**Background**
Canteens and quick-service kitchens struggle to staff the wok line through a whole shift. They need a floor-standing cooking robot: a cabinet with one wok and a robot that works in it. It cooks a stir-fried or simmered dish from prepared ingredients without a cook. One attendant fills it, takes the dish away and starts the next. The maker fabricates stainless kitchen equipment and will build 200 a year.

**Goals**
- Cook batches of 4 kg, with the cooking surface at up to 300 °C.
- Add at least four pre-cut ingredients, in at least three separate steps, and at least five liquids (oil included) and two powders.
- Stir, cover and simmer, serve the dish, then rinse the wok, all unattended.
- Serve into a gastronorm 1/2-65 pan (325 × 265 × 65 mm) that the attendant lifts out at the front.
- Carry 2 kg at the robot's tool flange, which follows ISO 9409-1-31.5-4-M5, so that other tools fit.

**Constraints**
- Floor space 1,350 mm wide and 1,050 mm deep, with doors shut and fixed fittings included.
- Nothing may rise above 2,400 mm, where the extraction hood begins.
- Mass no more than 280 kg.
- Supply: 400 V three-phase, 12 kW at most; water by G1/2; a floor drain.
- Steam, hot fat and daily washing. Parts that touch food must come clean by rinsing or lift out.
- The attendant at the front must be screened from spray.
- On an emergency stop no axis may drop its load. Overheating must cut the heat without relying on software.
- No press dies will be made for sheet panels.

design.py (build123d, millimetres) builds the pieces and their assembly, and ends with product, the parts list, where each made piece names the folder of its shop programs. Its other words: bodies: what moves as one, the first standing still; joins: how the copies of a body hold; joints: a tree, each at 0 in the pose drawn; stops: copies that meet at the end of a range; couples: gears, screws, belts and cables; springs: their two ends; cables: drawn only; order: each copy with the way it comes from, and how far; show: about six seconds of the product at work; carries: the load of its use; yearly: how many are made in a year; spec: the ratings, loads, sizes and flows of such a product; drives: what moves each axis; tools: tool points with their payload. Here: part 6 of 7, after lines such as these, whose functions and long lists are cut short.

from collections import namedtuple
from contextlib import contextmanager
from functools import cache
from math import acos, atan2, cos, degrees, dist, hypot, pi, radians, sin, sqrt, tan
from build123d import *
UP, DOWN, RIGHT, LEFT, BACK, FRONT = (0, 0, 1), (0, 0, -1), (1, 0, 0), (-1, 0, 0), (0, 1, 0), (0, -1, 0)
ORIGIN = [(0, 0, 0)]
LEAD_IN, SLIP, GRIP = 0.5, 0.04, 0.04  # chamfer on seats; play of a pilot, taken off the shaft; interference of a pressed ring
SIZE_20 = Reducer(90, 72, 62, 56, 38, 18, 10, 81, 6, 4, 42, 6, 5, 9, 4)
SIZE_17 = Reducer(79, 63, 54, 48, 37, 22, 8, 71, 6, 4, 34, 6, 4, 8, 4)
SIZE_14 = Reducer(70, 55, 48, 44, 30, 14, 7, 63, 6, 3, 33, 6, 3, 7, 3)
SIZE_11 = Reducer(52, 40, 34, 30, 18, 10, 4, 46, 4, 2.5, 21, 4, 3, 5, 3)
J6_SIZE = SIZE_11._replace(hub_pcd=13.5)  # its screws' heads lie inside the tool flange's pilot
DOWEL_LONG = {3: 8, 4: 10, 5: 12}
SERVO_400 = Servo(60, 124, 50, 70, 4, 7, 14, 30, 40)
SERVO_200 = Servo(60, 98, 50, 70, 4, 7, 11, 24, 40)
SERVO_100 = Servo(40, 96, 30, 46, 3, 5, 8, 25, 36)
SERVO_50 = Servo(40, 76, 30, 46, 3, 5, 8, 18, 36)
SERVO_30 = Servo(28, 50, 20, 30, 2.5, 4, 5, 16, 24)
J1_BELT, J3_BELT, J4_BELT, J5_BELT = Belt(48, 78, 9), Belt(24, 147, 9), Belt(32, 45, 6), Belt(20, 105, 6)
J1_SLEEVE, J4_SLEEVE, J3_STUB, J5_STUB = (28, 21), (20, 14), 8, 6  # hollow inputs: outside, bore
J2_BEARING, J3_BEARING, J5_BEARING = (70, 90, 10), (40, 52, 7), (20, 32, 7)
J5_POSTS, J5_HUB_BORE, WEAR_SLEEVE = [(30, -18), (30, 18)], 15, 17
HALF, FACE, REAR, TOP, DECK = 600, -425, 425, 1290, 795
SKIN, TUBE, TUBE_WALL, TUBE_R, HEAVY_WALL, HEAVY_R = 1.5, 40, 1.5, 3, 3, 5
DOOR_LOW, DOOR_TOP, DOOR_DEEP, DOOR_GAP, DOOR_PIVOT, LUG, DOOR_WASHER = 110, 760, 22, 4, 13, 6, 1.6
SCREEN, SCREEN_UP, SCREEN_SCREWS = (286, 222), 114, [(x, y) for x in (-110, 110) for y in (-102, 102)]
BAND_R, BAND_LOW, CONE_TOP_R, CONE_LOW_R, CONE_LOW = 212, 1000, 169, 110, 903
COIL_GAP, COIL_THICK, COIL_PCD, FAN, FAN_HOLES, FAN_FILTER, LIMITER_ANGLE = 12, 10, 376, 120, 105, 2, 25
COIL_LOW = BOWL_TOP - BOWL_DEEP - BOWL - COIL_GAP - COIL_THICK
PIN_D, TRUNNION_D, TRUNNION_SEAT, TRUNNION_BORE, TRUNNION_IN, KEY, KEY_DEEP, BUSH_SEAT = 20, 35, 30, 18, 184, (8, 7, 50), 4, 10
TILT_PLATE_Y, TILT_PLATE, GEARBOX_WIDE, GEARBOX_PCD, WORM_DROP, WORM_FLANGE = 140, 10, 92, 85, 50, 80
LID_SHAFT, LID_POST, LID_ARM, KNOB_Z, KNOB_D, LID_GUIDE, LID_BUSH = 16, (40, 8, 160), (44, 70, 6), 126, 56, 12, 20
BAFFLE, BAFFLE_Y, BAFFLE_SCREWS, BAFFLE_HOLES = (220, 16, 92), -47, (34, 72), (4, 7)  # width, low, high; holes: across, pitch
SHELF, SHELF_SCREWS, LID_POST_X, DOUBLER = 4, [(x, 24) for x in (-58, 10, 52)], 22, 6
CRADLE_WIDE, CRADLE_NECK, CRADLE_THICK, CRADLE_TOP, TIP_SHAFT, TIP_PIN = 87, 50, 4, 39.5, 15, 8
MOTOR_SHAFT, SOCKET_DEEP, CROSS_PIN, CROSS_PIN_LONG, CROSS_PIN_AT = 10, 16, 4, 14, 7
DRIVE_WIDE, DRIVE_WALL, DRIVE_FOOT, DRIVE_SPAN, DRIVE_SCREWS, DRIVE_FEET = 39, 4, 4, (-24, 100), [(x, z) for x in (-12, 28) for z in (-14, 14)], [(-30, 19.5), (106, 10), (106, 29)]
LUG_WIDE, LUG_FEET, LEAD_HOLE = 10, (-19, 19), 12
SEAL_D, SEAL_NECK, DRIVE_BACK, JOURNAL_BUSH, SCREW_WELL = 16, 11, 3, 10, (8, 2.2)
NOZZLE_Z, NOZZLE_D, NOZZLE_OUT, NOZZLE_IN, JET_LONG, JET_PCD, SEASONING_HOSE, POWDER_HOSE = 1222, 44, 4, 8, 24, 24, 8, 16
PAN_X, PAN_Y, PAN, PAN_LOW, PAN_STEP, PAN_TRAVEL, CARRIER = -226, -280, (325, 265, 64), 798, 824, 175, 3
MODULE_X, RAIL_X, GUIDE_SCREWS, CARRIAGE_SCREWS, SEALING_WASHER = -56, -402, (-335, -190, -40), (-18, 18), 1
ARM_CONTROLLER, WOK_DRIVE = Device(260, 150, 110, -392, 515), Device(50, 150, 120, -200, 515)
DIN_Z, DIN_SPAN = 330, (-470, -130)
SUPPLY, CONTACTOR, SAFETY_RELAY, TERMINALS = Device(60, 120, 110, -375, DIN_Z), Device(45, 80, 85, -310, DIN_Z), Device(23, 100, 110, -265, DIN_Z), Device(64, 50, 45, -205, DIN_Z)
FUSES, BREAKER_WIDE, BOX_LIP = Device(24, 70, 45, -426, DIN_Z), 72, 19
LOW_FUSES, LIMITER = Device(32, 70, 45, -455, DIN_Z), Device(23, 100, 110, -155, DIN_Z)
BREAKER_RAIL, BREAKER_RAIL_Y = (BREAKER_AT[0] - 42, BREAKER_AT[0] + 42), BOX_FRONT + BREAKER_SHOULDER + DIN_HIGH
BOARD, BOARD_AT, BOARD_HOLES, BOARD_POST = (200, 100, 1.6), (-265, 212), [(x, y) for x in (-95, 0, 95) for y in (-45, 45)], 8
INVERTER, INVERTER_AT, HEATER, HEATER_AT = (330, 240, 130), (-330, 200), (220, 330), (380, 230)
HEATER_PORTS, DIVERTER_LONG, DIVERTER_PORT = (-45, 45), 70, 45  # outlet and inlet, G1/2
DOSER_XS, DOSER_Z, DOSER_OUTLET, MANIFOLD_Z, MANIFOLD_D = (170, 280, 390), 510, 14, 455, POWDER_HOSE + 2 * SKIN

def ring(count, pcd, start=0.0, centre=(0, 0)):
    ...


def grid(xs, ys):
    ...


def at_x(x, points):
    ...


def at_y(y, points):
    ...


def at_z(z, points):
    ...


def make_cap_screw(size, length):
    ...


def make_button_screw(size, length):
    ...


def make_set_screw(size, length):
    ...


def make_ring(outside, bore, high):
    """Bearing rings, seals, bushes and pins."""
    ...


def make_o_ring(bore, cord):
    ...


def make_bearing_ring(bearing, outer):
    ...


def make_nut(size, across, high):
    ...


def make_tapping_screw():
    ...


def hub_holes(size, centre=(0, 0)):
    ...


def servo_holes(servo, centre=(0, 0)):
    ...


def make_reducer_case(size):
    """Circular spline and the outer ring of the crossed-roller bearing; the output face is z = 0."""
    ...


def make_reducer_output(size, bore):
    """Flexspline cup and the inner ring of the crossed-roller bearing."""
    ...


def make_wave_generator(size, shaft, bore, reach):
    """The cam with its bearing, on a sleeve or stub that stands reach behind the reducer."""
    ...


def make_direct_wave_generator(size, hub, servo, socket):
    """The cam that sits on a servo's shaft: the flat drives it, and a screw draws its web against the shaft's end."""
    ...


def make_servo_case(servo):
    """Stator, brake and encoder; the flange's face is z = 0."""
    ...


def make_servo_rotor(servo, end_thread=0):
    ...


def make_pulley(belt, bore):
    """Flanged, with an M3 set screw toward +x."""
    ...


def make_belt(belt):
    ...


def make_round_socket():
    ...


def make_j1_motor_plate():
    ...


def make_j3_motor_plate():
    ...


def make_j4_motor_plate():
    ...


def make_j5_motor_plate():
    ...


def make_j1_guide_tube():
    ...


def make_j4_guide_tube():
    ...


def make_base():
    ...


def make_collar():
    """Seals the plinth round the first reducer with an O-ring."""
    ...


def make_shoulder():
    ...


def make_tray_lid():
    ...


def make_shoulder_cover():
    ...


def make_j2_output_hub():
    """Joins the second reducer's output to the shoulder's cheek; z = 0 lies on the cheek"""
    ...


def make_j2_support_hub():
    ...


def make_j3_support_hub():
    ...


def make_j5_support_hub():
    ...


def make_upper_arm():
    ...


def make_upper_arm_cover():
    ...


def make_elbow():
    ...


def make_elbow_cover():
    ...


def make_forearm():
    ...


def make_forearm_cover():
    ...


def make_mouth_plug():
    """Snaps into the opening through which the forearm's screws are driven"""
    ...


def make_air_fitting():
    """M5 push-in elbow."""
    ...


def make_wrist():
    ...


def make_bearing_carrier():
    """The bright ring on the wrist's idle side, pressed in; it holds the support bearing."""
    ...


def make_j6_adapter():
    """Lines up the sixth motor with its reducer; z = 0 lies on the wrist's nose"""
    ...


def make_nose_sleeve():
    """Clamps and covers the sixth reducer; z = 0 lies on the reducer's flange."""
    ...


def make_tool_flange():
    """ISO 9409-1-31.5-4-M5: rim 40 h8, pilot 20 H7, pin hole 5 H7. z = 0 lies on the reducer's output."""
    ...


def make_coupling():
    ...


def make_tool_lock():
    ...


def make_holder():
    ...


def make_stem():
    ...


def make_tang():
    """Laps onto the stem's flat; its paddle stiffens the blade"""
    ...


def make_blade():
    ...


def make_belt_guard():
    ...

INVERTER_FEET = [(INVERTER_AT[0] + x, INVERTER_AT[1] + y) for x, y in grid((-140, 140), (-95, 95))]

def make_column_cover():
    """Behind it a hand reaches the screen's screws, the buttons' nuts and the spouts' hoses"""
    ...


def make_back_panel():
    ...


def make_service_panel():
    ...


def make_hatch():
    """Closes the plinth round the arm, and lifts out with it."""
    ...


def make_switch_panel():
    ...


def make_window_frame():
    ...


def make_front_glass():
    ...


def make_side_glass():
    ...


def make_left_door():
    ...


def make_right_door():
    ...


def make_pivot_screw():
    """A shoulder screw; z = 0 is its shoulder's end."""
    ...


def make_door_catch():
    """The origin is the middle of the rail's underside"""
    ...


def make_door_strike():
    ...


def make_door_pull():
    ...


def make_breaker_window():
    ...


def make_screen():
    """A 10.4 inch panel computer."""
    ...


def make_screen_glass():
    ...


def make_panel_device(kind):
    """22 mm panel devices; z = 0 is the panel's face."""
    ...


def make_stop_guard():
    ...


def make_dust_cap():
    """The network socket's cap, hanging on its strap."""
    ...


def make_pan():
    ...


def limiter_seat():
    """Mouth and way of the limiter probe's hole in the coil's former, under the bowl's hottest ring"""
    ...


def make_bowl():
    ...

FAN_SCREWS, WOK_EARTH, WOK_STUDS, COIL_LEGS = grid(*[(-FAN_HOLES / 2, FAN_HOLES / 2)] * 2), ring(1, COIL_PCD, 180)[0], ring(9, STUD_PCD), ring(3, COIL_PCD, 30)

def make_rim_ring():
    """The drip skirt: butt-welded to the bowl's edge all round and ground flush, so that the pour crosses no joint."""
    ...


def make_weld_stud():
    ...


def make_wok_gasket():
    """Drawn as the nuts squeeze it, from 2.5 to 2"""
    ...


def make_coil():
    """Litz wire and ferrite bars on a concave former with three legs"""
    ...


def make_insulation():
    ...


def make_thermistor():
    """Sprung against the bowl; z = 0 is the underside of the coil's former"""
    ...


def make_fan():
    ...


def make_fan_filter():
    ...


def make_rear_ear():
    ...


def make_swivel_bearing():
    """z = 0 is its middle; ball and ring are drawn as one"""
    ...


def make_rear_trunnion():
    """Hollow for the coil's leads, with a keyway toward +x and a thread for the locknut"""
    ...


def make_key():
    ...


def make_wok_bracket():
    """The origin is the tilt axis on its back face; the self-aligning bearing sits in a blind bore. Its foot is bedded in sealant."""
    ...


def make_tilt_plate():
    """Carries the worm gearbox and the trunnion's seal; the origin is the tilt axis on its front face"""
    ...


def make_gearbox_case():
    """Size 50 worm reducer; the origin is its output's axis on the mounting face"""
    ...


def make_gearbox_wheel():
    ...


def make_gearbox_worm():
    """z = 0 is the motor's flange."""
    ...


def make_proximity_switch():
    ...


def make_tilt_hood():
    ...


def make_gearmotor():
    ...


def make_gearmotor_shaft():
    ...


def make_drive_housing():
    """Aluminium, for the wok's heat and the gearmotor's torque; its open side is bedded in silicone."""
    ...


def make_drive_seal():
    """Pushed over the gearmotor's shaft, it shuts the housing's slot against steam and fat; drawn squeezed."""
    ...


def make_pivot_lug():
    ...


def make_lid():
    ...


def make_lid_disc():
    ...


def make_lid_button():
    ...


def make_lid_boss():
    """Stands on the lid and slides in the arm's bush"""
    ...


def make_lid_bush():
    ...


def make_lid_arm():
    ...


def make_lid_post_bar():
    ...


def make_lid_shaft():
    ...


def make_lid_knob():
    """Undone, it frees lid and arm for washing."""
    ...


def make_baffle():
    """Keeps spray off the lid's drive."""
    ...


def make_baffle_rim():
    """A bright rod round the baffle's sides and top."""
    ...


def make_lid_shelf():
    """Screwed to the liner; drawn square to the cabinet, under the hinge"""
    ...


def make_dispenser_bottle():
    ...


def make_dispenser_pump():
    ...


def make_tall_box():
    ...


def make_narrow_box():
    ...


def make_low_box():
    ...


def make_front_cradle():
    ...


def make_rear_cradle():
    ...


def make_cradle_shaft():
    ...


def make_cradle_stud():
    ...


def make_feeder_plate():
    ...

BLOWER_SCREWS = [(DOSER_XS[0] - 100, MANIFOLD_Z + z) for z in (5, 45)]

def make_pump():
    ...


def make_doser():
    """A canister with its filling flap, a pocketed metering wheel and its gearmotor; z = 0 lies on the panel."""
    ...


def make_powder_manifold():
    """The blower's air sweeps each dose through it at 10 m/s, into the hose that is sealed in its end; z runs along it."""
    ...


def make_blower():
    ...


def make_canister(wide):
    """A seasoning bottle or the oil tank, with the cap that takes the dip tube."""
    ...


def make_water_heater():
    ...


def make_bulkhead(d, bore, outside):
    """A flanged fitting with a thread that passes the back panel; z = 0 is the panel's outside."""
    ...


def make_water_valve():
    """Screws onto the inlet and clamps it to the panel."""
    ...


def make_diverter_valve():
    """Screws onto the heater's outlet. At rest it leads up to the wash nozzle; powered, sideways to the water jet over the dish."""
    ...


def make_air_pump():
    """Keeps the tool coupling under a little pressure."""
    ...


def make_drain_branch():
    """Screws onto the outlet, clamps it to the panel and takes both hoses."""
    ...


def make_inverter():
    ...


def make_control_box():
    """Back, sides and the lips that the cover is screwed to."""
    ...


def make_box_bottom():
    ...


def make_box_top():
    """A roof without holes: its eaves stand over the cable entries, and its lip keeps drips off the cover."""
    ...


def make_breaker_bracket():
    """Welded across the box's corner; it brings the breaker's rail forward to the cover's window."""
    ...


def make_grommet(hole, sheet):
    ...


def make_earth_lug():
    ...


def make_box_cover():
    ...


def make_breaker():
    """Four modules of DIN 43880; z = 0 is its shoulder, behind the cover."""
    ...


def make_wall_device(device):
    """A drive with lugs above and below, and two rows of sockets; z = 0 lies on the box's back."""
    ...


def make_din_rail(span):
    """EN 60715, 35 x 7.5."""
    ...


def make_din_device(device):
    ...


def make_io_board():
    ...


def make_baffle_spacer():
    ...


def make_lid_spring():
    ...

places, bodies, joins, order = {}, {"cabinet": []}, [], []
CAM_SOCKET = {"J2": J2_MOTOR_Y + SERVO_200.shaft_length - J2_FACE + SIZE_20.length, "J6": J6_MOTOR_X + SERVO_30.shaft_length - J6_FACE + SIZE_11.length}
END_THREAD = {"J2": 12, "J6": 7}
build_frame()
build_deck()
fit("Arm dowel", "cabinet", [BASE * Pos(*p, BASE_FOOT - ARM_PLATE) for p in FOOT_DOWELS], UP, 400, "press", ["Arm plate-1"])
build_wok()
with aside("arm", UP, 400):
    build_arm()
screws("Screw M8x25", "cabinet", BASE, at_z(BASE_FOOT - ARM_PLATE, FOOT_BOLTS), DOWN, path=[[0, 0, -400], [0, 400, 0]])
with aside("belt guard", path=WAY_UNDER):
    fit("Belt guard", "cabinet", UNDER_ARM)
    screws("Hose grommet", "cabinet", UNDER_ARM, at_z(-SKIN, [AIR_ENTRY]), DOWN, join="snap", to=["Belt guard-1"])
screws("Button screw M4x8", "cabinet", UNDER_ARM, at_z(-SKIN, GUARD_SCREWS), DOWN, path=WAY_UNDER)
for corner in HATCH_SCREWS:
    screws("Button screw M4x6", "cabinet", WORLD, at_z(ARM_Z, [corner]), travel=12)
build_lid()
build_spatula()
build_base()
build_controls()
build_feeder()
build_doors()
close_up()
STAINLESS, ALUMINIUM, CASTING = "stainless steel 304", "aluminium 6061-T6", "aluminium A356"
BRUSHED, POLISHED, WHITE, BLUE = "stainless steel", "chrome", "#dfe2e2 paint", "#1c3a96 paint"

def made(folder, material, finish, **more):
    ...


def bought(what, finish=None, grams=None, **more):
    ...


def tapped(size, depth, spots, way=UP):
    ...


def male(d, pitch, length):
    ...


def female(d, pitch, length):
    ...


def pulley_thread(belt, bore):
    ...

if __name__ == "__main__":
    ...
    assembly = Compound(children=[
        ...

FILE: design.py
        places["Rear ear"][0] * make_rear_ear(),  # Rear ear-1
        places["Rear trunnion"][0] * make_rear_trunnion(),  # Rear trunnion-1
        *[place * make_ring(8, 4.3, 0.8) for place in places["Earth washer"]],  # Earth washer
        *[place * make_earth_lug() for place in places["Earth lug"]],  # Earth lug
        *[place * make_button_screw(4, 6) for place in places["Button screw M4x6"]],  # Button screw M4x6
        places["Fan"][0] * make_fan(),  # Fan-1
        places["Fan filter"][0] * make_fan_filter(),  # Fan filter-1
        places["Coil"][0] * make_coil(),  # Coil-1
        places["Thermistor"][0] * make_thermistor(),  # Thermistor-1
        places["Limiter probe"][0] * make_thermistor(),  # Limiter probe-1
        places["Insulation"][0] * make_insulation(),  # Insulation-1
        places["Wok gasket"][0] * make_wok_gasket(),  # Wok gasket-1
        places["Bowl"][0] * make_bowl(),  # Bowl-1
        places["Rim ring"][0] * make_rim_ring(),  # Rim ring-1
        *[place * make_weld_stud() for place in places["Weld stud"]],  # Weld stud
        *[place * make_nut(5, 8, 4.7) for place in places["Nut M5"]],  # Nut M5
        places["Key"][0] * make_key(),  # Key-1
        places["Tilt plate"][0] * make_tilt_plate(),  # Tilt plate-1
        places["Trunnion seal"][0] * make_ring(TRUNNION_D + 12, TRUNNION_D, 7),  # Trunnion seal-1
        places["Home switch"][0] * make_proximity_switch(),  # Home switch-1
        places["Gearbox case"][0] * make_gearbox_case(),  # Gearbox case-1
        places["Gearbox wheel"][0] * make_gearbox_wheel(),  # Gearbox wheel-1
        places["Gearbox worm"][0] * make_gearbox_worm(),  # Gearbox worm-1
        *[place * make_cap_screw(8, 20) for place in places["Screw M8x20"]],  # Screw M8x20
        places["Tilt servo"][0] * make_servo_case(SERVO_400),  # Tilt servo-1
        places["Tilt rotor"][0] * make_servo_rotor(SERVO_400),  # Tilt rotor-1
        *[place * make_cap_screw(4, 16) for place in places["Screw M4x16"]],  # Screw M4x16
        places["Trunnion nut"][0] * make_ring(44, TRUNNION_SEAT, 7),  # Trunnion nut-1
        *[place * make_cap_screw(8, 12) for place in places["Screw M8x12"]],  # Screw M8x12
        places["Wok bracket"][0] * make_wok_bracket(),  # Wok bracket-1
        places["Trunnion bush"][0] * make_swivel_bearing(),  # Trunnion bush-1
        *[place * make_cap_screw(6, 16) for place in places["Screw M6x16"]],  # Screw M6x16
        places["Tilt hood"][0] * make_tilt_hood(),  # Tilt hood-1
        places["Base"][0] * make_base(),  # Base-1
        places["J1 circular spline"][0] * make_reducer_case(SIZE_20),  # J1 circular spline-1
        places["J1 flexspline"][0] * make_reducer_output(SIZE_20, J1_SLEEVE[1]),  # J1 flexspline-1
        places["J1 wave generator"][0] * make_wave_generator(SIZE_20, *J1_SLEEVE, 17),  # J1 wave generator-1
        places["J1 input pulley"][0] * make_pulley(J1_BELT, J1_SLEEVE[0]),  # J1 input pulley-1
        places["J1 guide tube"][0] * make_j1_guide_tube(),  # J1 guide tube-1
        *[place * make_ring(5, 0, DOWEL_LONG[5]) for place in places["Dowel 5x12"]],  # Dowel 5x12
        places["Dowel 4x10"][0] * make_ring(4, 0, DOWEL_LONG[4]),  # Dowel 4x10-1
        *[place * make_ring(3, 0, DOWEL_LONG[3]) for place in places["Dowel 3x8"]],  # Dowel 3x8
        *[place * make_set_screw(3, 4) for place in places["Pulley set screw"]],  # Pulley set screw
        places["J1 servo"][0] * make_servo_case(SERVO_200),  # J1 servo-1
        places["J1 rotor"][0] * make_servo_rotor(SERVO_200),  # J1 rotor-1
        places["J1 motor plate"][0] * make_j1_motor_plate(),  # J1 motor plate-1
        *[place * make_cap_screw(4, 12) for place in places["Servo screw M4"]],  # Servo screw M4
        places["J1 motor pulley"][0] * make_pulley(J1_BELT, SERVO_200.shaft),  # J1 motor pulley-1
        *[place * make_cap_screw(4, 10) for place in places["Motor plate screw"]],  # Motor plate screw
        places["J1 belt"][0] * make_belt(J1_BELT),  # J1 belt-1
        *[place * make_round_socket() for place in places["Arm socket"]],  # Arm socket
        *[place * make_cap_screw(3, 8) for place in places["Screw M3x8"]],  # Screw M3x8
        places["Collar"][0] * make_collar(),  # Collar-1
        places["Collar seal"][0] * make_o_ring(72, 2),  # Collar seal-1
        places["Hatch"][0] * make_hatch(),  # Hatch-1
        places["Shoulder"][0] * make_shoulder(),  # Shoulder-1
        *[place * make_cap_screw(5, 16) for place in places["Screw M5x16"]],  # Screw M5x16
        places["Tray lid"][0] * make_tray_lid(),  # Tray lid-1
        *[place * make_button_screw(3, 8) for place in places["Tray screw"]],  # Tray screw
        places["Upper arm"][0] * make_upper_arm(),  # Upper arm-1
        places["J2 servo"][0] * make_servo_case(SERVO_200),  # J2 servo-1
        places["J2 rotor"][0] * make_servo_rotor(SERVO_200, END_THREAD["J2"]),  # J2 rotor-1
        places["J2 circular spline"][0] * make_reducer_case(SIZE_20),  # J2 circular spline-1
        places["J2 flexspline"][0] * make_reducer_output(SIZE_20, 16),  # J2 flexspline-1
        places["J2 wave generator"][0] * make_direct_wave_generator(SIZE_20, 20, SERVO_200, CAM_SOCKET["J2"]),  # J2 wave generator-1
        places["J2 output hub"][0] * make_j2_output_hub(),  # J2 output hub-1
        *[place * make_cap_screw(4, 12) for place in places["Screw M4x12"]],  # Screw M4x12
        places["J2 bearing outer ring"][0] * make_bearing_ring(J2_BEARING, True),  # J2 bearing outer ring-1
        places["J2 bearing inner ring"][0] * make_bearing_ring(J2_BEARING, False),  # J2 bearing inner ring-1
        places["J2 support hub"][0] * make_j2_support_hub(),  # J2 support hub-1
        *[place * make_shoulder_cover() for place in places["Shoulder cover"]],  # Shoulder cover
        *[place * make_cap_screw(3, 10) for place in places["Cover screw"]],  # Cover screw
        places["Elbow"][0] * make_elbow(),  # Elbow-1
        places["J3 circular spline"][0] * make_reducer_case(SIZE_17),  # J3 circular spline-1
        places["J3 flexspline"][0] * make_reducer_output(SIZE_17, 10),  # J3 flexspline-1
        places["J3 wave generator"][0] * make_wave_generator(SIZE_17, J3_STUB, 0, 13),  # J3 wave generator-1
        places["J3 input pulley"][0] * make_pulley(J3_BELT, J3_STUB),  # J3 input pulley-1
        places["J3 bearing outer ring"][0] * make_bearing_ring(J3_BEARING, True),  # J3 bearing outer ring-1
        places["J3 bearing inner ring"][0] * make_bearing_ring(J3_BEARING, False),  # J3 bearing inner ring-1
        places["J3 support hub"][0] * make_j3_support_hub(),  # J3 support hub-1
        places["J3 servo"][0] * make_servo_case(SERVO_100),  # J3 servo-1
        places["J3 rotor"][0] * make_servo_rotor(SERVO_100),  # J3 rotor-1
        places["J3 motor plate"][0] * make_j3_motor_plate(),  # J3 motor plate-1
        *[place * make_cap_screw(3, 10) for place in places["Servo screw M3"]],  # Servo screw M3
        places["J3 motor pulley"][0] * make_pulley(J3_BELT, SERVO_100.shaft),  # J3 motor pulley-1
        places["J3 belt"][0] * make_belt(J3_BELT),  # J3 belt-1
        *[place * make_upper_arm_cover() for place in places["Upper arm cover"]],  # Upper arm cover
        places["J4 circular spline"][0] * make_reducer_case(SIZE_14),  # J4 circular spline-1
        places["J4 flexspline"][0] * make_reducer_output(SIZE_14, J4_SLEEVE[1]),  # J4 flexspline-1
        places["J4 wave generator"][0] * make_wave_generator(SIZE_14, *J4_SLEEVE, 34),  # J4 wave generator-1
        places["J4 input pulley"][0] * make_pulley(J4_BELT, J4_SLEEVE[0]),  # J4 input pulley-1
        places["J4 guide tube"][0] * make_j4_guide_tube(),  # J4 guide tube-1
        *[place * make_cap_screw(3, 12) for place in places["Screw M3x12"]],  # Screw M3x12
        places["J4 servo"][0] * make_servo_case(SERVO_50),  # J4 servo-1
        places["J4 rotor"][0] * make_servo_rotor(SERVO_50),  # J4 rotor-1
        places["J4 motor plate"][0] * make_j4_motor_plate(),  # J4 motor plate-1
        places["J4 motor pulley"][0] * make_pulley(J4_BELT, SERVO_50.shaft),  # J4 motor pulley-1
        places["J4 belt"][0] * make_belt(J4_BELT),  # J4 belt-1
        places["Elbow cover"][0] * make_elbow_cover(),  # Elbow cover-1
        places["Forearm"][0] * make_forearm(),  # Forearm-1
        places["Mouth plug"][0] * make_mouth_plug(),  # Mouth plug-1
        *[place * make_air_fitting() for place in places["Air fitting"]],  # Air fitting
        places["Wrist"][0] * make_wrist(),  # Wrist-1
        places["Bearing carrier"][0] * make_bearing_carrier(),  # Bearing carrier-1
        places["J5 circular spline"][0] * make_reducer_case(SIZE_11),  # J5 circular spline-1
        places["J5 flexspline"][0] * make_reducer_output(SIZE_11, 8),  # J5 flexspline-1
        places["J5 wave generator"][0] * make_wave_generator(SIZE_11, J5_STUB, 0, 10),  # J5 wave generator-1
        places["J5 input pulley"][0] * make_pulley(J5_BELT, J5_STUB),  # J5 input pulley-1
        *[place * make_cap_screw(2.5, 8) for place in places["Screw M2.5x8"]],  # Screw M2.5x8
        *[place * make_cap_screw(3, 10) for place in places["Screw M3x10"]],  # Screw M3x10
        places["J5 bearing outer ring"][0] * make_bearing_ring(J5_BEARING, True),  # J5 bearing outer ring-1
        places["J5 bearing inner ring"][0] * make_bearing_ring(J5_BEARING, False),  # J5 bearing inner ring-1
        places["J5 support hub"][0] * make_j5_support_hub(),  # J5 support hub-1
        places["Wear sleeve"][0] * make_ring(J5_HUB_BORE + GRIP, J5_HUB_BORE - 2, WEAR_SLEEVE),  # Wear sleeve-1
        places["J5 servo"][0] * make_servo_case(SERVO_50),  # J5 servo-1
        places["J5 rotor"][0] * make_servo_rotor(SERVO_50),  # J5 rotor-1
        places["J5 motor plate"][0] * make_j5_motor_plate(),  # J5 motor plate-1
        places["J5 motor pulley"][0] * make_pulley(J5_BELT, SERVO_50.shaft),  # J5 motor pulley-1
        places["J5 belt"][0] * make_belt(J5_BELT),  # J5 belt-1
        *[place * make_forearm_cover() for place in places["Forearm cover"]],  # Forearm cover
        places["J6 adapter"][0] * make_j6_adapter(),  # J6 adapter-1
        places["J6 servo"][0] * make_servo_case(SERVO_30),  # J6 servo-1
        places["J6 rotor"][0] * make_servo_rotor(SERVO_30, END_THREAD["J6"]),  # J6 rotor-1
        places["J6 circular spline"][0] * make_reducer_case(SIZE_11),  # J6 circular spline-1
        places["J6 flexspline"][0] * make_reducer_output(J6_SIZE, 8),  # J6 flexspline-1
        places["J6 wave generator"][0] * make_direct_wave_generator(SIZE_11, 10, SERVO_30, CAM_SOCKET["J6"]),  # J6 wave generator-1
        places["Nose sleeve"][0] * make_nose_sleeve(),  # Nose sleeve-1
        *[place * make_cap_screw(2.5, 20) for place in places["Screw M2.5x20"]],  # Screw M2.5x20
        places["Tool flange"][0] * make_tool_flange(),  # Tool flange-1
        *[place * make_cap_screw(3, 6) for place in places["Screw M3x6"]],  # Screw M3x6
        places["Coupling"][0] * make_coupling(),  # Coupling-1
        *[place * make_cap_screw(5, 25) for place in places["Screw M5x25"]],  # Screw M5x25
        *[place * make_cap_screw(8, 25) for place in places["Screw M8x25"]],  # Screw M8x25
        places["Belt guard"][0] * make_belt_guard(),  # Belt guard-1
        places["Hose grommet"][0] * make_grommet(LEAD_HOLE, SKIN),  # Hose grommet-1
        places["Lid shelf"][0] * make_lid_shelf(),  # Lid shelf-1
        *[place * make_button_screw(4, 10) for place in places["Button screw M4x10"]],  # Button screw M4x10
        places["Lead grommet"][0] * make_grommet(LEAD_HOLE, SHELF),  # Lead grommet-1
        *[place * make_drive_housing() for place in places["Drive housing"]],  # Drive housing
        *[place * make_grommet(LEAD_HOLE, DRIVE_BACK) for place in places["Drive grommet"]],  # Drive grommet
        *[place * make_drive_seal() for place in places["Drive seal"]],  # Drive seal
        *[place * make_ring(JOURNAL_BUSH + GRIP, TIP_PIN + SLIP, DRIVE_BACK) for place in places["Journal bush"]],  # Journal bush
        *[place * make_ring(JOURNAL_BUSH + GRIP, 0, DRIVE_BACK) for place in places["Blanking plug"]],  # Blanking plug
        *[place * make_gearmotor() for place in places["Gearmotor"]],  # Gearmotor
        *[place * make_gearmotor_shaft() for place in places["Gearmotor shaft"]],  # Gearmotor shaft
        *[place * make_cap_screw(4, 8) for place in places["Screw M4x8"]],  # Screw M4x8
        places["Lid shaft"][0] * make_lid_shaft(),  # Lid shaft-1
        places["Lid post bar"][0] * make_lid_post_bar(),  # Lid post bar-1
        places["Lid dowel"][0] * make_ring(6, 0, 14),  # Lid dowel-1
        *[place * make_ring(CROSS_PIN + GRIP, 2.4, CROSS_PIN_LONG) for place in places["Spring pin"]],  # Spring pin
        *[place * make_pivot_lug() for place in places["Pivot lug"]],  # Pivot lug
        *[place * make_baffle_spacer() for place in places["Baffle spacer"]],  # Baffle spacer
        places["Baffle"][0] * make_baffle(),  # Baffle-1
        places["Baffle rim"][0] * make_baffle_rim(),  # Baffle rim-1
        places["Lid"][0] * make_lid(),  # Lid-1
        places["Lid boss"][0] * make_lid_boss(),  # Lid boss-1
        places["Lid disc"][0] * make_lid_disc(),  # Lid disc-1
        places["Lid button"][0] * make_lid_button(),  # Lid button-1
        places["Lid spring"][0] * make_lid_spring(),  # Lid spring-1
        places["Lid arm"][0] * make_lid_arm(),  # Lid arm-1
        places["Lid bush"][0] * make_lid_bush(),  # Lid bush-1
        places["Lid washer"][0] * make_ring(18, 6.4, 1.6),  # Lid washer-1
        places["Screw M6x10"][0] * make_cap_screw(6, 10),  # Screw M6x10-1
        places["Lid knob"][0] * make_lid_knob(),  # Lid knob-1
        places["Stem"][0] * make_stem(),  # Stem-1
        places["Holder"][0] * make_holder(),  # Holder-1
        places["Tang"][0] * make_tang(),  # Tang-1
        places["Blade"][0] * make_blade(),  # Blade-1
        places["Tool lock"][0] * make_tool_lock(),  # Tool lock-1
        places["Control box"][0] * make_control_box(),  # Control box-1
        *[place * make_ring(4.2, 3, BOARD_POST) for place in places["Board standoff"]],  # Board standoff
        places["Box bottom"][0] * make_box_bottom(),  # Box bottom-1
        places["Box top"][0] * make_box_top(),  # Box top-1
        places["Breaker bracket"][0] * make_breaker_bracket(),  # Breaker bracket-1
        places["Arm controller"][0] * make_wall_device(ARM_CONTROLLER),  # Arm controller-1
        places["Wok servo drive"][0] * make_wall_device(WOK_DRIVE),  # Wok servo drive-1
        places["DIN rail"][0] * make_din_rail(DIN_SPAN),  # DIN rail-1
        places["Short DIN rail"][0] * make_din_rail(BREAKER_RAIL),  # Short DIN rail-1
        places["Fuse block"][0] * make_din_device(FUSES),  # Fuse block-1
        places["Low-voltage fuse block"][0] * make_din_device(LOW_FUSES),  # Low-voltage fuse block-1
        places["Temperature limiter"][0] * make_din_device(LIMITER),  # Temperature limiter-1
        places["Power supply"][0] * make_din_device(SUPPLY),  # Power supply-1
        places["Contactor"][0] * make_din_device(CONTACTOR),  # Contactor-1
        places["Safety relay"][0] * make_din_device(SAFETY_RELAY),  # Safety relay-1
        places["Terminal block"][0] * make_din_device(TERMINALS),  # Terminal block-1
        places["IO board"][0] * make_io_board(),  # IO board-1
        places["Box cover"][0] * make_box_cover(),  # Box cover-1
        places["Breaker"][0] * make_breaker(),  # Breaker-1
        places["Air pump"][0] * make_air_pump(),  # Air pump-1
        places["Inverter"][0] * make_inverter(),  # Inverter-1
        places["Water heater"][0] * make_water_heater(),  # Water heater-1
        places["Diverter valve"][0] * make_diverter_valve(),  # Diverter valve-1
        *[place * make_pump() for place in places["Pump"]],  # Pump
        places["Blower"][0] * make_blower(),  # Blower-1
        places["Powder manifold"][0] * make_powder_manifold(),  # Powder manifold-1
        *[place * make_doser() for place in places["Powder doser"]],  # Powder doser
        *[place * make_canister(72) for place in places["Seasoning bottle"]],  # Seasoning bottle
        places["Oil tank"][0] * make_canister(120),  # Oil tank-1
        places["Screen"][0] * make_screen(),  # Screen-1
        places["Screen glass"][0] * make_screen_glass(),  # Screen glass-1
        places["Switch panel"][0] * make_switch_panel(),  # Switch panel-1
        places["Pilot lamp"][0] * make_panel_device("lamp"),  # Pilot lamp-1
        *[place * make_nut(22, 27, 5) for place in places["Panel nut"]],  # Panel nut
        places["Start button"][0] * make_panel_device("button"),  # Start button-1
        places["Stop guard"][0] * make_stop_guard(),  # Stop guard-1
        places["Emergency stop"][0] * make_panel_device("stop"),  # Emergency stop-1
        places["Dust cap"][0] * make_dust_cap(),  # Dust cap-1
        places["Network socket"][0] * make_panel_device("socket"),  # Network socket-1
        places["USB socket"][0] * make_panel_device("capped"),  # USB socket-1

        places["Feeder plate"][0] * make_feeder_plate(),  # Feeder plate-1
        places["Front cradle"][0] * make_front_cradle(),  # Front cradle-1
        *[place * make_cradle_shaft() for place in places["Cradle shaft"]],  # Cradle shaft
        *[place * make_cradle_stud() for place in places["Cradle stud"]],  # Cradle stud
        *[place * make_rear_cradle() for place in places["Rear cradle"]],  # Rear cradle
        *[place * make_low_box() for place in places["Low box"]],  # Low box
        places["Tall box"][0] * make_tall_box(),  # Tall box-1
        places["Narrow box"][0] * make_narrow_box(),  # Narrow box-1
        *[place * make_door_catch() for place in places["Door catch"]],  # Door catch
        *[place * make_tapping_screw() for place in places["Tapping screw"]],  # Tapping screw
        *[place * make_ring(16, 8.4, DOOR_WASHER) for place in places["Door washer"]],  # Door washer
        places["Left door"][0] * make_left_door(),  # Left door-1
        *[place * make_door_strike() for place in places["Door strike"]],  # Door strike
        places["Breaker window"][0] * make_breaker_window(),  # Breaker window-1
        *[place * make_pivot_screw() for place in places["Pivot screw"]],  # Pivot screw
        places["Right door"][0] * make_right_door(),  # Right door-1
        places["Door pull"][0] * make_door_pull(),  # Door pull-1
        places["Back panel"][0] * make_back_panel(),  # Back panel-1
        places["Service panel"][0] * make_service_panel(),  # Service panel-1
        places["Column cover"][0] * make_column_cover(),  # Column cover-1
        places["Mains gland"][0] * make_bulkhead(32, 18, 36),  # Mains gland-1
        places["Gland nut"][0] * make_nut(32, 41, 7),  # Gland nut-1
        places["Water inlet"][0] * make_bulkhead(20.96, 12, 20.96),  # Water inlet-1
        places["Water valve"][0] * make_water_valve(),  # Water valve-1
        places["Drain outlet"][0] * make_bulkhead(47.8, 36, 41),  # Drain outlet-1
        places["Drain branch"][0] * make_drain_branch(),  # Drain branch-1
        places["Side glass"][0] * make_side_glass(),  # Side glass-1
        places["Front glass"][0] * make_front_glass(),  # Front glass-1
        places["Window frame"][0] * make_window_frame(),  # Window frame-1
        places["Pan"][0] * make_pan(),  # Pan-1
        places["Dispenser bottle"][0] * make_dispenser_bottle(),  # Dispenser bottle-1
        places["Dispenser pump"][0] * make_dispenser_pump(),  # Dispenser pump-1
    ])

product = {
    "name": "Automatic cooking robot station",
    "yearly": 200,
    "pieces": {
        "Leg": made("leg", STAINLESS, BRUSHED),
        "Long rail": made("long_rail", STAINLESS, BRUSHED),
        "Cross rail": made("cross_rail", STAINLESS, BRUSHED),
        "Floor": made("floor", STAINLESS, BRUSHED),
        "Clinch nut": bought("CLINCH M4", STAINLESS),
        "Pump panel": made("pump_panel", STAINLESS, BRUSHED),
        "Front rail": made("front_rail", STAINLESS, BRUSHED),
        "Wok rail": made("wok_rail", STAINLESS, BRUSHED),
        "Header rail": made("header_rail", STAINLESS, BRUSHED),
        "Stub rail": made("stub_rail", STAINLESS, BRUSHED),
        "Arm post": made("arm_post", STAINLESS, BRUSHED),
        "Wok post": made("wok_post", STAINLESS, BRUSHED),
        "Lid post": made("lid_post", STAINLESS, BRUSHED),
        "Hinge lug": made("hinge_lug", STAINLESS, BRUSHED),
        "Deck": made("deck", STAINLESS, BRUSHED),
        "Sink": bought("deep-drawn weld-in sink 340x280x100", STAINLESS, material=STAINLESS),
        "Drain cup": bought("weld-in drain cup 76 with 40 mm spigot", STAINLESS, 240, material=STAINLESS),
        "Arm plate": made("arm_plate", STAINLESS, BRUSHED),
        "Liner": made("liner", STAINLESS, BRUSHED),
        "Left liner": made("left_liner", STAINLESS, BRUSHED),
        "Lid doubler": made("lid_doubler", STAINLESS, BRUSHED),
        "Plinth wall": made("plinth_wall", STAINLESS, BRUSHED),
        "Plinth top": made("plinth_top", STAINLESS, BRUSHED),
        "Ledge": made("ledge", STAINLESS, BRUSHED),
        "Column wall": made("column_wall", STAINLESS, BRUSHED),
        "Liquid spout": made("liquid_spout", STAINLESS, BRUSHED),
        "Powder spout": made("powder_spout", STAINLESS, BRUSHED),
        "Left side": made("left_side", STAINLESS, BRUSHED),
        "Right side": made("right_side", STAINLESS, BRUSHED),
        "Apron": made("apron", STAINLESS, BRUSHED),
        "Console": made("console", STAINLESS, BRUSHED),
        "Column top": made("column_top", STAINLESS, BRUSHED),
        "Window post": made("window_post", STAINLESS, BRUSHED),
        "Top rail": made("top_rail", STAINLESS, BRUSHED),
        "Collar stay": made("collar_stay", STAINLESS, BRUSHED),
        "Bottle collar": made("bottle_collar", STAINLESS, BRUSHED),
        "Foot": bought("adjustable bullet foot for 40x40 tube", STAINLESS, 260),
        "Grommet": bought("membrane grommet IP65 for a 40 mm hole", "black rubber", 5, material="rubber EPDM"),
        "Deck gland": bought("cable gland M16 IP68 for two leads", "nickel", 22, threads=male(16, 1.5, 8)),
        "Deck gland nut": bought("sealing locknut M16x1.5", "nickel", 5, threads=female(16, 1.5, 5)),
        "Pan drive": bought("sealed lead screw linear module 175 mm with 24 V 20 W motor and encoder", "black paint", 900, threads=tapped(5, 8, at_z(0, grid([0], GUIDE_SCREWS)), DOWN)),
        "Pan drive carriage": bought("sealed lead screw linear module 175 mm with 24 V 20 W motor and encoder", "dark grey paint", 120, threads=tapped(5, 8, at_z(PAN_STEP - CARRIER - DECK, grid([0], CARRIAGE_SCREWS)))),
        "Sealing washer": bought("bonded sealing washer M5, A2 and FKM", STAINLESS, 0.3),
        "Button screw M5x8": bought("ISO7380 M5x8", STAINLESS),
        "Pan rail": bought("dry-running linear guide 20 mm with carriage", "black paint", 330, threads=tapped(5, 8, at_z(0, grid([0], GUIDE_SCREWS)), DOWN)),
        "Pan rail carriage": bought("dry-running linear guide 20 mm with carriage", "aluminium", 70, threads=tapped(5, 8, at_z(PAN_STEP - CARRIER - DECK, grid([0], CARRIAGE_SCREWS)))),
        "Pan carrier": made("pan_carrier", STAINLESS, BRUSHED),
        "Pan sensor": bought("inductive block sensor 24 V PNP", "#a8641e plastic", 25, threads=tapped(4, 8, ORIGIN, DOWN)),
        "Button screw M4x8": bought("ISO7380 M4x8", STAINLESS),
        "Screw M5x10": bought("ISO4762 M5x10", STAINLESS),
        "Strainer": made("strainer", STAINLESS, BRUSHED),
        "Strainer handle": made("strainer_handle", STAINLESS, BRUSHED),
        "Wash nozzle": bought("bulkhead elbow G1/4 with check valve and fan nozzle", "chrome", 210, threads=male(13.16, 1.337, 14)),
        "Wash nozzle nut": bought("locknut G1/4", STAINLESS, 6, threads=female(13.16, 1.337, 5)),
        "Water jet": bought("anti-drip jet nozzle 3 mm, M8, regulated to 1 l/min", STAINLESS, 16, threads=male(8, 1.25, NOZZLE_OUT + NOZZLE_IN)),
        "Seasoning jet": bought("anti-drip jet nozzle 2 mm, M8", STAINLESS, 17, threads=male(8, 1.25, NOZZLE_OUT + NOZZLE_IN)),
        "Arm dowel": bought("ISO2338 6x20"),
        "Wok housing": made("wok_housing", STAINLESS, POLISHED),
        "Front ear": made("front_ear", STAINLESS, BRUSHED),
        "Front trunnion": made("front_trunnion", STAINLESS, BRUSHED),
        "Rear ear": made("rear_ear", STAINLESS, BRUSHED),
        "Rear trunnion": made("rear_trunnion", STAINLESS, BRUSHED),
        "Earth washer": bought("serrated lock washer DIN 6798 A 4.3", STAINLESS, material=STAINLESS),
        "Earth lug": bought("ring lug M4 for a 4 mm2 earth wire", "copper", 2),
        "Button screw M4x6": bought("ISO7380 M4x6", STAINLESS),
        "Fan": bought("fan 120x25, IP68, 24 V 6 W", "black plastic", 160, threads=tapped(4, 12, at_z(0, FAN_SCREWS), DOWN)),
        "Fan filter": bought("stainless mesh air filter 120x120", STAINLESS, 35),
        "Coil": bought("concave induction coil 8 kW with former and ferrites", "copper", 3800, threads=tapped(5, 12, at_z(BAND_LOW + SKIN, COIL_LEGS), DOWN) + tapped(16, COIL_THICK, [(0, 0, COIL_LOW)], DOWN) + tapped(16, COIL_THICK, *limiter_seat())),
        "Thermistor": bought("spring-loaded NTC probe M16, 400 C", "aluminium", 20, threads=male(16, 2, -COIL_THICK)),
        "Limiter probe": bought("spring-loaded type K thermocouple probe M16, 600 C", "aluminium", 20, threads=male(16, 2, -COIL_THICK)),
        "Insulation": bought("ceramic fibre insulation dish", "white plastic", 180),
        "Wok gasket": bought("graphite sealing tape 17x2.5, 450 C", "dark grey plastic", 45),
        "Bowl": made("bowl", "steel DC01", "blackened steel"),
        "Rim ring": made("rim_ring", "steel DC01", "blackened steel"),
        "Weld stud": bought("weld stud M5x12 A2", STAINLESS, 2, threads=[{"male": True, "d": 5, "pitch": 0.8, "from": [0, 0, 1], "to": [0, 0, 12]}]),
        "Nut M5": bought("ISO4032 M5", STAINLESS),
        "Key": bought("parallel key DIN 6885 A 8x7x50", "steel", 21),
        "Tilt plate": made("tilt_plate", STAINLESS, BRUSHED),
        "Trunnion seal": bought("shaft seal 35x47x7 FKM", "black rubber", 10, material="rubber FKM"),
        "Home switch": bought("inductive proximity switch M8, 3 mm range, 24 V PNP", "nickel", 15, threads=male(8, 1.25, 10)),
        "Gearbox case": bought("worm gearbox size 50, 100:1, hollow output 30", "grey paint", 2200, threads=tapped(8, 12, at_y(0, ring(4, GEARBOX_PCD, 45)), FRONT) + tapped(4, 10, at_x(WORM_FLANGE, servo_holes(SERVO_400, (GEARBOX_WIDE / 2, -WORM_DROP))), RIGHT)),
        "Gearbox wheel": bought("worm gearbox size 50, 100:1, hollow output 30", "bronze", 950),
        "Gearbox worm": bought("worm gearbox size 50, 100:1, hollow output 30", "steel", 350),
        "Screw M8x20": bought("ISO4762 M8x20", STAINLESS),
        "Tilt servo": bought("AC servo motor 200 V 400 W 1.27 Nm with 24 V brake and batteryless multi-turn absolute encoder", "black paint", 1450),
        "Tilt rotor": bought("AC servo motor 200 V 400 W 1.27 Nm with 24 V brake and batteryless multi-turn absolute encoder", "steel", 350),
        "Screw M4x16": bought("ISO4762 M4x16 12.9", "zinc steel"),
        "Trunnion nut": bought("locknut KM6 M30x1.5", "steel", 40, threads=female(30, 1.5, 7)),
        "Screw M8x12": bought("ISO4762 M8x12", STAINLESS),
        "Wok bracket": made("wok_bracket", STAINLESS, BRUSHED),
        "Trunnion bush": bought("spherical plain bearing GE15C 15x26x12, stainless, PTFE lined", STAINLESS, 25),
        "Screw M6x16": bought("ISO4762 M6x16", STAINLESS),
        "Tilt hood": made("tilt_hood", STAINLESS, BRUSHED),
        "Base": made("base", CASTING, WHITE),
        "J1 circular spline": bought("hollow strain wave reducer size 20, 100:1, sealed, with crossed-roller bearing", "steel", 640),
        "J1 flexspline": bought("hollow strain wave reducer size 20, 100:1, sealed, with crossed-roller bearing", "steel", 200, threads=tapped(SIZE_20.hub_screw, SIZE_20.hub_depth, at_z(0, hub_holes(SIZE_20)))),
        "J1 wave generator": bought("hollow strain wave reducer size 20, 100:1, sealed, with crossed-roller bearing", "blackened steel", 200),
        "J1 input pulley": bought("timing pulley HTD 3M, 48 teeth, bore 28", "aluminium", material=ALUMINIUM, threads=pulley_thread(J1_BELT, J1_SLEEVE[0])),
        "J1 guide tube": made("j1_guide_tube", ALUMINIUM, "aluminium"),
        "Dowel 5x12": bought("ISO2338 5x12"),
        "Dowel 4x10": bought("ISO2338 4x10"),
        "Dowel 3x8": bought("ISO2338 3x8"),
        "Pulley set screw": bought("ISO4026 M3x4"),
        "J1 servo": bought("AC servo motor 200 V 200 W 0.64 Nm with 24 V brake and batteryless multi-turn absolute encoder", "black paint", 1050),
        "J1 rotor": bought("AC servo motor 200 V 200 W 0.64 Nm with 24 V brake and batteryless multi-turn absolute encoder", "steel", 250),
        "J1 motor plate": made("j1_motor_plate", STAINLESS, BRUSHED),
        "Servo screw M4": bought("ISO4762 M4x12", STAINLESS),
        "J1 motor pulley": bought("timing pulley HTD 3M, 48 teeth, bore 11", "aluminium", material=ALUMINIUM, threads=pulley_thread(J1_BELT, SERVO_200.shaft)),
        "Motor plate screw": bought("ISO4762 M4x10", STAINLESS),
        "J1 belt": bought("timing belt HTD 300-3M-9", "black rubber", material="rubber"),
        "Arm socket": bought("flanged socket with keyed plug MIL-DTL-26482 18-32, 32 contacts 600 V 7.5 A", "nickel", 90),
        "Screw M3x8": bought("ISO4762 M3x8 12.9", "zinc steel"),
        "Collar": made("collar", ALUMINIUM, "chrome"),
        "Collar seal": bought("ORING 72x2", material="rubber FKM"),
        "Hatch": made("hatch", STAINLESS, BRUSHED),
        "Shoulder": made("shoulder", CASTING, WHITE),
        "Screw M5x16": bought("ISO4762 M5x16 12.9", "zinc steel"),
        "Tray lid": made("tray_lid", "aluminium 5052-H32", WHITE),
        "Tray screw": bought("ISO7380 M3x8", STAINLESS),
        "Upper arm": made("upper_arm", CASTING, WHITE),
        "J2 servo": bought("AC servo motor 200 V 200 W 0.64 Nm with 24 V brake and batteryless multi-turn absolute encoder", "black paint", 1050),
        "J2 rotor": bought("AC servo motor 200 V 200 W 0.64 Nm with 24 V brake and batteryless multi-turn absolute encoder", "steel", 250, threads=tapped(SERVO_200.screw, END_THREAD["J2"], [(0, 0, SERVO_200.shaft_length)])),
        "J2 circular spline": bought("strain wave reducer size 20, 100:1, sealed, with crossed-roller bearing", "steel", 620),
        "J2 flexspline": bought("strain wave reducer size 20, 100:1, sealed, with crossed-roller bearing", "steel", 200, threads=tapped(SIZE_20.hub_screw, SIZE_20.hub_depth, at_z(0, hub_holes(SIZE_20)))),
        "J2 wave generator": bought("strain wave reducer size 20, 100:1, sealed, with crossed-roller bearing", "blackened steel", 160),
        "J2 output hub": made("j2_output_hub", ALUMINIUM, "aluminium"),
        "Screw M4x12": bought("ISO4762 M4x12 12.9", "zinc steel"),
        "J2 bearing outer ring": bought("ball bearing 6814-2RS 70x90x10", "steel", 80),
        "J2 bearing inner ring": bought("ball bearing 6814-2RS 70x90x10", "steel", 55),
        "J2 support hub": made("j2_support_hub", ALUMINIUM, "aluminium"),
        "Shoulder cover": made("shoulder_cover", "ABS", WHITE),
        "Cover screw": bought("ISO4762 M3x10", STAINLESS),
        "Elbow": made("elbow", CASTING, WHITE),
        "J3 circular spline": bought("strain wave reducer size 17, 100:1, sealed, with crossed-roller bearing", "steel", 450),
        "J3 flexspline": bought("strain wave reducer size 17, 100:1, sealed, with crossed-roller bearing", "steel", 150, threads=tapped(SIZE_17.hub_screw, SIZE_17.hub_depth, at_z(0, hub_holes(SIZE_17)))),
        "J3 wave generator": bought("strain wave reducer size 17, 100:1, sealed, with crossed-roller bearing", "blackened steel", 110),
        "J3 input pulley": bought("timing pulley HTD 3M, 24 teeth, bore 8", "aluminium", material=ALUMINIUM, threads=pulley_thread(J3_BELT, J3_STUB)),
        "J3 bearing outer ring": bought("ball bearing 6808-2RS 40x52x7", "steel", 20),
        "J3 bearing inner ring": bought("ball bearing 6808-2RS 40x52x7", "steel", 13),
        "J3 support hub": made("j3_support_hub", ALUMINIUM, "aluminium"),
        "J3 servo": bought("AC servo motor 200 V 100 W 0.32 Nm with 24 V brake and batteryless multi-turn absolute encoder", "black paint", 520),
        "J3 rotor": bought("AC servo motor 200 V 100 W 0.32 Nm with 24 V brake and batteryless multi-turn absolute encoder", "steel", 110),
        "J3 motor plate": made("j3_motor_plate", STAINLESS, BRUSHED),
        "Servo screw M3": bought("ISO4762 M3x10", STAINLESS),
        "J3 motor pulley": bought("timing pulley HTD 3M, 24 teeth, bore 8", "aluminium", material=ALUMINIUM, threads=pulley_thread(J3_BELT, SERVO_100.shaft)),
        "J3 belt": bought("timing belt HTD 366-3M-9", "black rubber", material="rubber"),
        "Upper arm cover": made("upper_arm_cover", "ABS", WHITE),
        "J4 circular spline": bought("hollow strain wave reducer size 14, 80:1, sealed, with crossed-roller bearing", "steel", 280),
        "J4 flexspline": bought("hollow strain wave reducer size 14, 80:1, sealed, with crossed-roller bearing", "steel", 110, threads=tapped(SIZE_14.hub_screw, SIZE_14.hub_depth, at_z(0, hub_holes(SIZE_14)))),
        "J4 wave generator": bought("hollow strain wave reducer size 14, 80:1, sealed, with crossed-roller bearing", "blackened steel", 115),
        "J4 input pulley": bought("timing pulley HTD 3M, 32 teeth, bore 20", "aluminium", material=ALUMINIUM, threads=pulley_thread(J4_BELT, J4_SLEEVE[0])),
        "J4 guide tube": made("j4_guide_tube", ALUMINIUM, "aluminium"),
        "Screw M3x12": bought("ISO4762 M3x12 12.9", "zinc steel"),
        "J4 servo": bought("AC servo motor 200 V 50 W 0.16 Nm with 24 V brake and batteryless multi-turn absolute encoder", "black paint", 400),
        "J4 rotor": bought("AC servo motor 200 V 50 W 0.16 Nm with 24 V brake and batteryless multi-turn absolute encoder", "steel", 80),
        "J4 motor plate": made("j4_motor_plate", STAINLESS, BRUSHED),
        "J4 motor pulley": bought("timing pulley HTD 3M, 32 teeth, bore 8", "aluminium", material=ALUMINIUM, threads=pulley_thread(J4_BELT, SERVO_50.shaft)),
        "J4 belt": bought("timing belt HTD 186-3M-6", "black rubber", material="rubber"),
        "Elbow cover": made("elbow_cover", "ABS", WHITE),
        "Forearm": made("forearm", CASTING, WHITE),
        "Mouth plug": made("mouth_plug", "PA12", WHITE),
        "Air fitting": bought("push-in elbow fitting M5, 4 mm tube", "#d9d2c0 plastic", 8, threads=male(5, 0.8, 4)),
        "Wrist": made("wrist", CASTING, BLUE),
        "Bearing carrier": made("bearing_carrier", ALUMINIUM, "aluminium"),
        "J5 circular spline": bought("strain wave reducer size 11, 100:1, sealed, with crossed-roller bearing", "steel", 95),
        "J5 flexspline": bought("strain wave reducer size 11, 100:1, sealed, with crossed-roller bearing", "steel", 38, threads=tapped(SIZE_11.hub_screw, SIZE_11.hub_depth, at_z(0, hub_holes(SIZE_11)))),
        "J5 wave generator": bought("strain wave reducer size 11, 100:1, sealed, with crossed-roller bearing", "blackened steel", 20),
        "J5 input pulley": bought("timing pulley HTD 3M, 20 teeth, bore 6", "aluminium", material=ALUMINIUM, threads=pulley_thread(J5_BELT, J5_STUB)),
        "Screw M2.5x8": bought("ISO4762 M2.5x8 12.9", "zinc steel"),
        "Screw M3x10": bought("ISO4762 M3x10 12.9", "zinc steel"),
        "J5 bearing outer ring": bought("ball bearing 6804-2RS 20x32x7", "steel", 11),
        "J5 bearing inner ring": bought("ball bearing 6804-2RS 20x32x7", "steel", 8),
        "J5 support hub": made("j5_support_hub", ALUMINIUM, "aluminium"),
        "Wear sleeve": bought("polymer bush 13x15x17", "white plastic", 1, material="acetal (POM)"),
        "J5 servo": bought("AC servo motor 200 V 50 W 0.16 Nm with 24 V brake and batteryless multi-turn absolute encoder", "black paint", 400),
        "J5 rotor": bought("AC servo motor 200 V 50 W 0.16 Nm with 24 V brake and batteryless multi-turn absolute encoder", "steel", 80),
        "J5 motor plate": made("j5_motor_plate", STAINLESS, BRUSHED),
        "J5 motor pulley": bought("timing pulley HTD 3M, 20 teeth, bore 8", "aluminium", material=ALUMINIUM, threads=pulley_thread(J5_BELT, SERVO_50.shaft)),
        "J5 belt": bought("timing belt HTD 270-3M-6", "black rubber", material="rubber"),
        "Forearm cover": made("forearm_cover", "ABS", WHITE),
        "J6 adapter": made("j6_adapter", ALUMINIUM, "aluminium"),
        "J6 servo": bought("AC servo motor 200 V 30 W 0.095 Nm with batteryless multi-turn absolute encoder", "black paint", 170),
        "J6 rotor": bought("AC servo motor 200 V 30 W 0.095 Nm with batteryless multi-turn absolute encoder", "steel", 35, threads=tapped(SERVO_30.screw, END_THREAD["J6"], [(0, 0, SERVO_30.shaft_length)])),
        "J6 circular spline": bought("strain wave reducer size 11, 50:1, sealed, with crossed-roller bearing", "steel", 95),
        "J6 flexspline": bought("strain wave reducer size 11, 50:1, sealed, with crossed-roller bearing", "steel", 38, threads=tapped(J6_SIZE.hub_screw, J6_SIZE.hub_depth, at_z(0, hub_holes(J6_SIZE)))),
        "J6 wave generator": bought("strain wave reducer size 11, 50:1, sealed, with crossed-roller bearing", "blackened steel", 19),
        "Nose sleeve": made("nose_sleeve", ALUMINIUM, BLUE),
        "Screw M2.5x20": bought("ISO4762 M2.5x20", STAINLESS),
        "Tool flange": made("tool_flange", STAINLESS, BRUSHED),
        "Screw M3x6": bought("ISO4762 M3x6", STAINLESS),
        "Coupling": made("coupling", ALUMINIUM, "chrome"),
        "Screw M5x25": bought("ISO4762 M5x25", STAINLESS),
        "Screw M8x25": bought("ISO4762 M8x25", STAINLESS),
        "Belt guard": made("belt_guard", STAINLESS, BRUSHED),
        "Hose grommet": bought("grommet for a 12 mm hole in 1.5 mm sheet", "black rubber", 1, material="rubber EPDM"),
        "Lid shelf": made("lid_shelf", STAINLESS, BRUSHED),
        "Button screw M4x10": bought("ISO7380 M4x10", STAINLESS),
        "Lead grommet": bought("grommet for a 12 mm hole", "black rubber", 1, material="rubber EPDM"),
        "Drive housing": made("drive_housing", CASTING, "aluminium"),
        "Drive grommet": bought("membrane grommet IP65 for a 12 mm hole in a 3 mm wall", "black rubber", 1, material="silicone"),
        "Drive seal": made("drive_seal", "silicone", "#d5d7d8 plastic"),
        "Journal bush": bought("polymer plain bearing 8x10x3, 200 C", "black plastic", 0.2),
        "Blanking plug": bought("blanking plug for a 10 mm hole", "#d5d7d8 plastic", material="silicone"),
        "Gearmotor": bought("DC motor 24 V 40 W IP65 with self-locking worm gear, 10 Nm, 15 rpm, Hall encoder and end switches", "zinc steel", 360, threads=tapped(4, 8, at_y(DRIVE_WALL, DRIVE_SCREWS), FRONT)),
        "Gearmotor shaft": bought("DC motor 24 V 40 W IP65 with self-locking worm gear, 10 Nm, 15 rpm, Hall encoder and end switches", "steel", 40),
        "Screw M4x8": bought("ISO4762 M4x8", STAINLESS),
        "Lid shaft": made("lid_shaft", STAINLESS, BRUSHED),
        "Lid post bar": made("lid_post_bar", STAINLESS, BRUSHED, threads=tapped(8, LID_POST[1], [(0, LID_SHAFT / 2, KNOB_Z)], FRONT)),
        "Lid dowel": bought("ISO2338 6x14"),
        "Spring pin": bought("slotted spring pin ISO 8752 4x14 A2", STAINLESS, 1),
        "Pivot lug": made("pivot_lug", "PA12", "#d5d7d8 plastic"),
        "Baffle spacer": bought("hexagon spacer M4x55 A2, male and female", STAINLESS, 18, threads=male(4, 0.7, 7) + tapped(4, 8, [(0, 0, LID_SHAFT / 2 - BAFFLE_Y)])),
        "Baffle": made("baffle", STAINLESS, BRUSHED),
        "Baffle rim": made("baffle_rim", STAINLESS, BRUSHED),
        "Lid": made("lid", STAINLESS, POLISHED),
        "Lid boss": made("lid_boss", STAINLESS, BRUSHED, threads=tapped(8, 12, ORIGIN, DOWN)),
        "Lid disc": made("lid_disc", STAINLESS, BRUSHED),
        "Lid button": made("lid_button", STAINLESS, BRUSHED, threads=male(8, 1.25, 12)),
        "Lid spring": made("lid_spring", STAINLESS, BRUSHED),
        "Lid arm": made("lid_arm", STAINLESS, BRUSHED),
        "Lid bush": made("lid_bush", "acetal (POM)", "black plastic"),
        "Lid washer": bought("washer ISO 7093 M6 A2", STAINLESS, 3),
        "Screw M6x10": bought("ISO4762 M6x10", STAINLESS),
        "Lid knob": made("lid_knob", STAINLESS, BRUSHED, threads=male(8, 1.25, 14)),
        "Stem": made("stem", STAINLESS, "blackened steel"),
        "Holder": made("holder", STAINLESS, "chrome"),
        "Tang": made("tang", STAINLESS, "blackened steel"),
        "Blade": made("blade", "silicone", "#7d7664 plastic"),
        "Tool lock": bought("solenoid locking plunger M8, 24 V 4 W", "dark grey plastic", 45, threads=male(8, 1.25, 10)),
        "Control box": made("control_box", STAINLESS, BRUSHED),
        "Board standoff": bought("STANDOFF M3x8"),
        "Box bottom": made("box_bottom", STAINLESS, BRUSHED),
        "Box top": made("box_top", STAINLESS, BRUSHED),
        "Breaker bracket": made("breaker_bracket", STAINLESS, BRUSHED),
        "Arm controller": bought("six-axis servo controller 230 V 1 kW with brake outputs and safe torque off", "dark grey paint", 3600),
        "Wok servo drive": bought("servo drive 230 V 400 W with brake output and safe torque off", "dark grey plastic", 900),
        "DIN rail": bought("DIN rail 35x7.5, 340 long", "zinc steel", 100),
        "Short DIN rail": bought("DIN rail 35x7.5, 84 long", "zinc steel", 28),
        "Fuse block": bought("three DIN rail fuse terminals 250 V: 10 A, 6.3 A, 4 A", "grey plastic", 60),
        "Low-voltage fuse block": bought("four DIN rail fuse terminals 24 V: 8 A, 4 A, 2 A, 1 A", "grey plastic", 85),
        "Temperature limiter": bought("safety temperature limiter EN 14597, type K, 24 V, manual reset", "grey plastic", 170),
        "Power supply": bought("DIN rail power supply 24 V 10 A with input fuse and current limit", "aluminium", 950),
        "Contactor": bought("contactor 3-pole 32 A, 24 V coil, with mirror contact", "grey plastic", 420),
        "Safety relay": bought("safety relay 24 V, two channels, monitored reset, 8 A contacts", "#e8b414 plastic", 190),
        "Terminal block": bought("DIN rail terminal block L1 L2 L3 N PE, 41 A", "grey plastic", 160),
        "IO board": made("io_board", "FR4", "green plastic"),
        "Box cover": made("box_cover", STAINLESS, BRUSHED),
        "Breaker": bought("four-pole circuit breaker with residual current trip (RCBO) 400 V C25, 30 mA", "white plastic", 480),
        "Air pump": bought("diaphragm air pump 24 V 4 W with inlet filter", "dark grey plastic", 260, threads=tapped(5, 10, at_z(0, ring(2, 80, 90)), DOWN)),
        "Inverter": bought("induction inverter 400 V 8 kW with fan, filter and RS485", "aluminium", 8500, threads=tapped(5, 10, [(x - INVERTER_AT[0], y - INVERTER_AT[1], 0) for x, y in INVERTER_FEET], DOWN)),
        "Water heater": bought("water heater 8 l, 230 V 2 kW with thermostat and thermal cut-out", STAINLESS, 5500, threads=tapped(5, 10, at_z(0, ring(3, 160, 90)), DOWN)
                               + [{"male": True, "d": 20.96, "pitch": 1.814, "from": [HEATER_PORTS[0], 0, HEATER[1] + 25], "to": [HEATER_PORTS[0], 0, HEATER[1] + 5]}]),
        "Diverter valve": bought("3/2-way solenoid valve G1/2 for drinking water, 24 V 8 W", STAINLESS, 380, threads=female(20.96, 1.814, 15)),
        "Pump": bought("peristaltic dosing pump 24 V 8 W, 300 ml/min", "white plastic", 220),
        "Blower": bought("blower 24 V 10 W", "black plastic", 310, threads=tapped(4, 8, [(0, z - MANIFOLD_Z, 0) for _, z in BLOWER_SCREWS], DOWN)),
        "Powder manifold": made("powder_manifold", STAINLESS, BRUSHED),
        "Powder doser": bought("powder canister with filling flap, metering wheel and gearmotor 24 V 6 W", "#dfe3e6 plastic", 520),
        "Seasoning bottle": bought("seasoning bottle 1.7 l with dip tube cap", "#e6e6e0 plastic", 120, material="HDPE"),
        "Oil tank": bought("oil tank 3 l with dip tube cap", "#e6e6e0 plastic", 170, material="HDPE"),
        "Screen": bought("panel computer 10.4 inch with touch screen, 24 V 25 W", "#3a3c40 paint", 2100, threads=tapped(4, 5.5, at_z(0, SCREEN_SCREWS), DOWN)),
        "Screen glass": bought("panel computer 10.4 inch with touch screen, 24 V 25 W", "black plastic", 120),
        "Switch panel": made("switch_panel", "acrylic", "black plastic"),
        "Pilot lamp": bought("pilot lamp 22 mm, 24 V", "white plastic", 25, threads=male(22, 1, 16)),
        "Panel nut": bought("panel nut M22x1", "black plastic", 3, threads=female(22, 1, 5)),
        "Start button": bought("push button 22 mm, two contacts, 24 V 3 A", "chrome", 35, threads=male(22, 1, 16)),
        "Stop guard": bought("guard ring 60 mm for emergency stop", "#e8b414 plastic", 14),
        "Emergency stop": bought("emergency stop 22 mm, two channels, twist release, 24 V 3 A", "#d8261c plastic", 60, threads=male(22, 1, 16)),
        "Dust cap": bought("dust cap on strap for 22 mm socket", "dark grey plastic", 5),
        "Network socket": bought("RJ45 panel socket 22 mm", "chrome", 30, threads=male(22, 1, 16)),
        "USB socket": bought("USB panel socket 22 mm with cap", "dark grey plastic", 30, threads=male(22, 1, 16)),
        "Feeder plate": made("feeder_plate", STAINLESS, BRUSHED),
        "Front cradle": made("front_cradle", STAINLESS, BRUSHED),
        "Cradle shaft": made("cradle_shaft", STAINLESS, BRUSHED),
        "Cradle stud": made("cradle_stud", STAINLESS, BRUSHED),
        "Rear cradle": made("rear_cradle", STAINLESS, BRUSHED),
        "Low box": made("low_box", "PP", "#f1efe9 plastic"),
        "Tall box": made("tall_box", "PP", "#f1efe9 plastic"),
        "Narrow box": made("narrow_box", "PP", "#f1efe9 plastic"),
        "Door catch": bought("magnet catch 40 N", STAINLESS, 45),
        "Tapping screw": bought("TAPPING 4.2x9.5", STAINLESS),
        "Door washer": bought("thrust washer 8.4x16x1.6", "white plastic", 1, material="acetal (POM)"),
        "Left door": made("left_door", STAINLESS, BRUSHED),
        "Door strike": bought("weld-on strike plate for a magnet, 1.4016", STAINLESS, 8),
        "Breaker window": bought("snap-in breaker window with hinged flap", "#55524f plastic", 55, material="PC"),
        "Pivot screw": bought("shoulder screw 8x3.5 M6 A2", STAINLESS, 8, threads=male(6, 1, LUG)),
        "Right door": made("right_door", STAINLESS, BRUSHED),
        "Door pull": bought("snap-in recessed pull 376x50", "black plastic", 70, material="ABS"),
        "Back panel": made("back_panel", STAINLESS, BRUSHED),
        "Service panel": made("service_panel", STAINLESS, BRUSHED),
        "Column cover": made("column_cover", STAINLESS, BRUSHED),
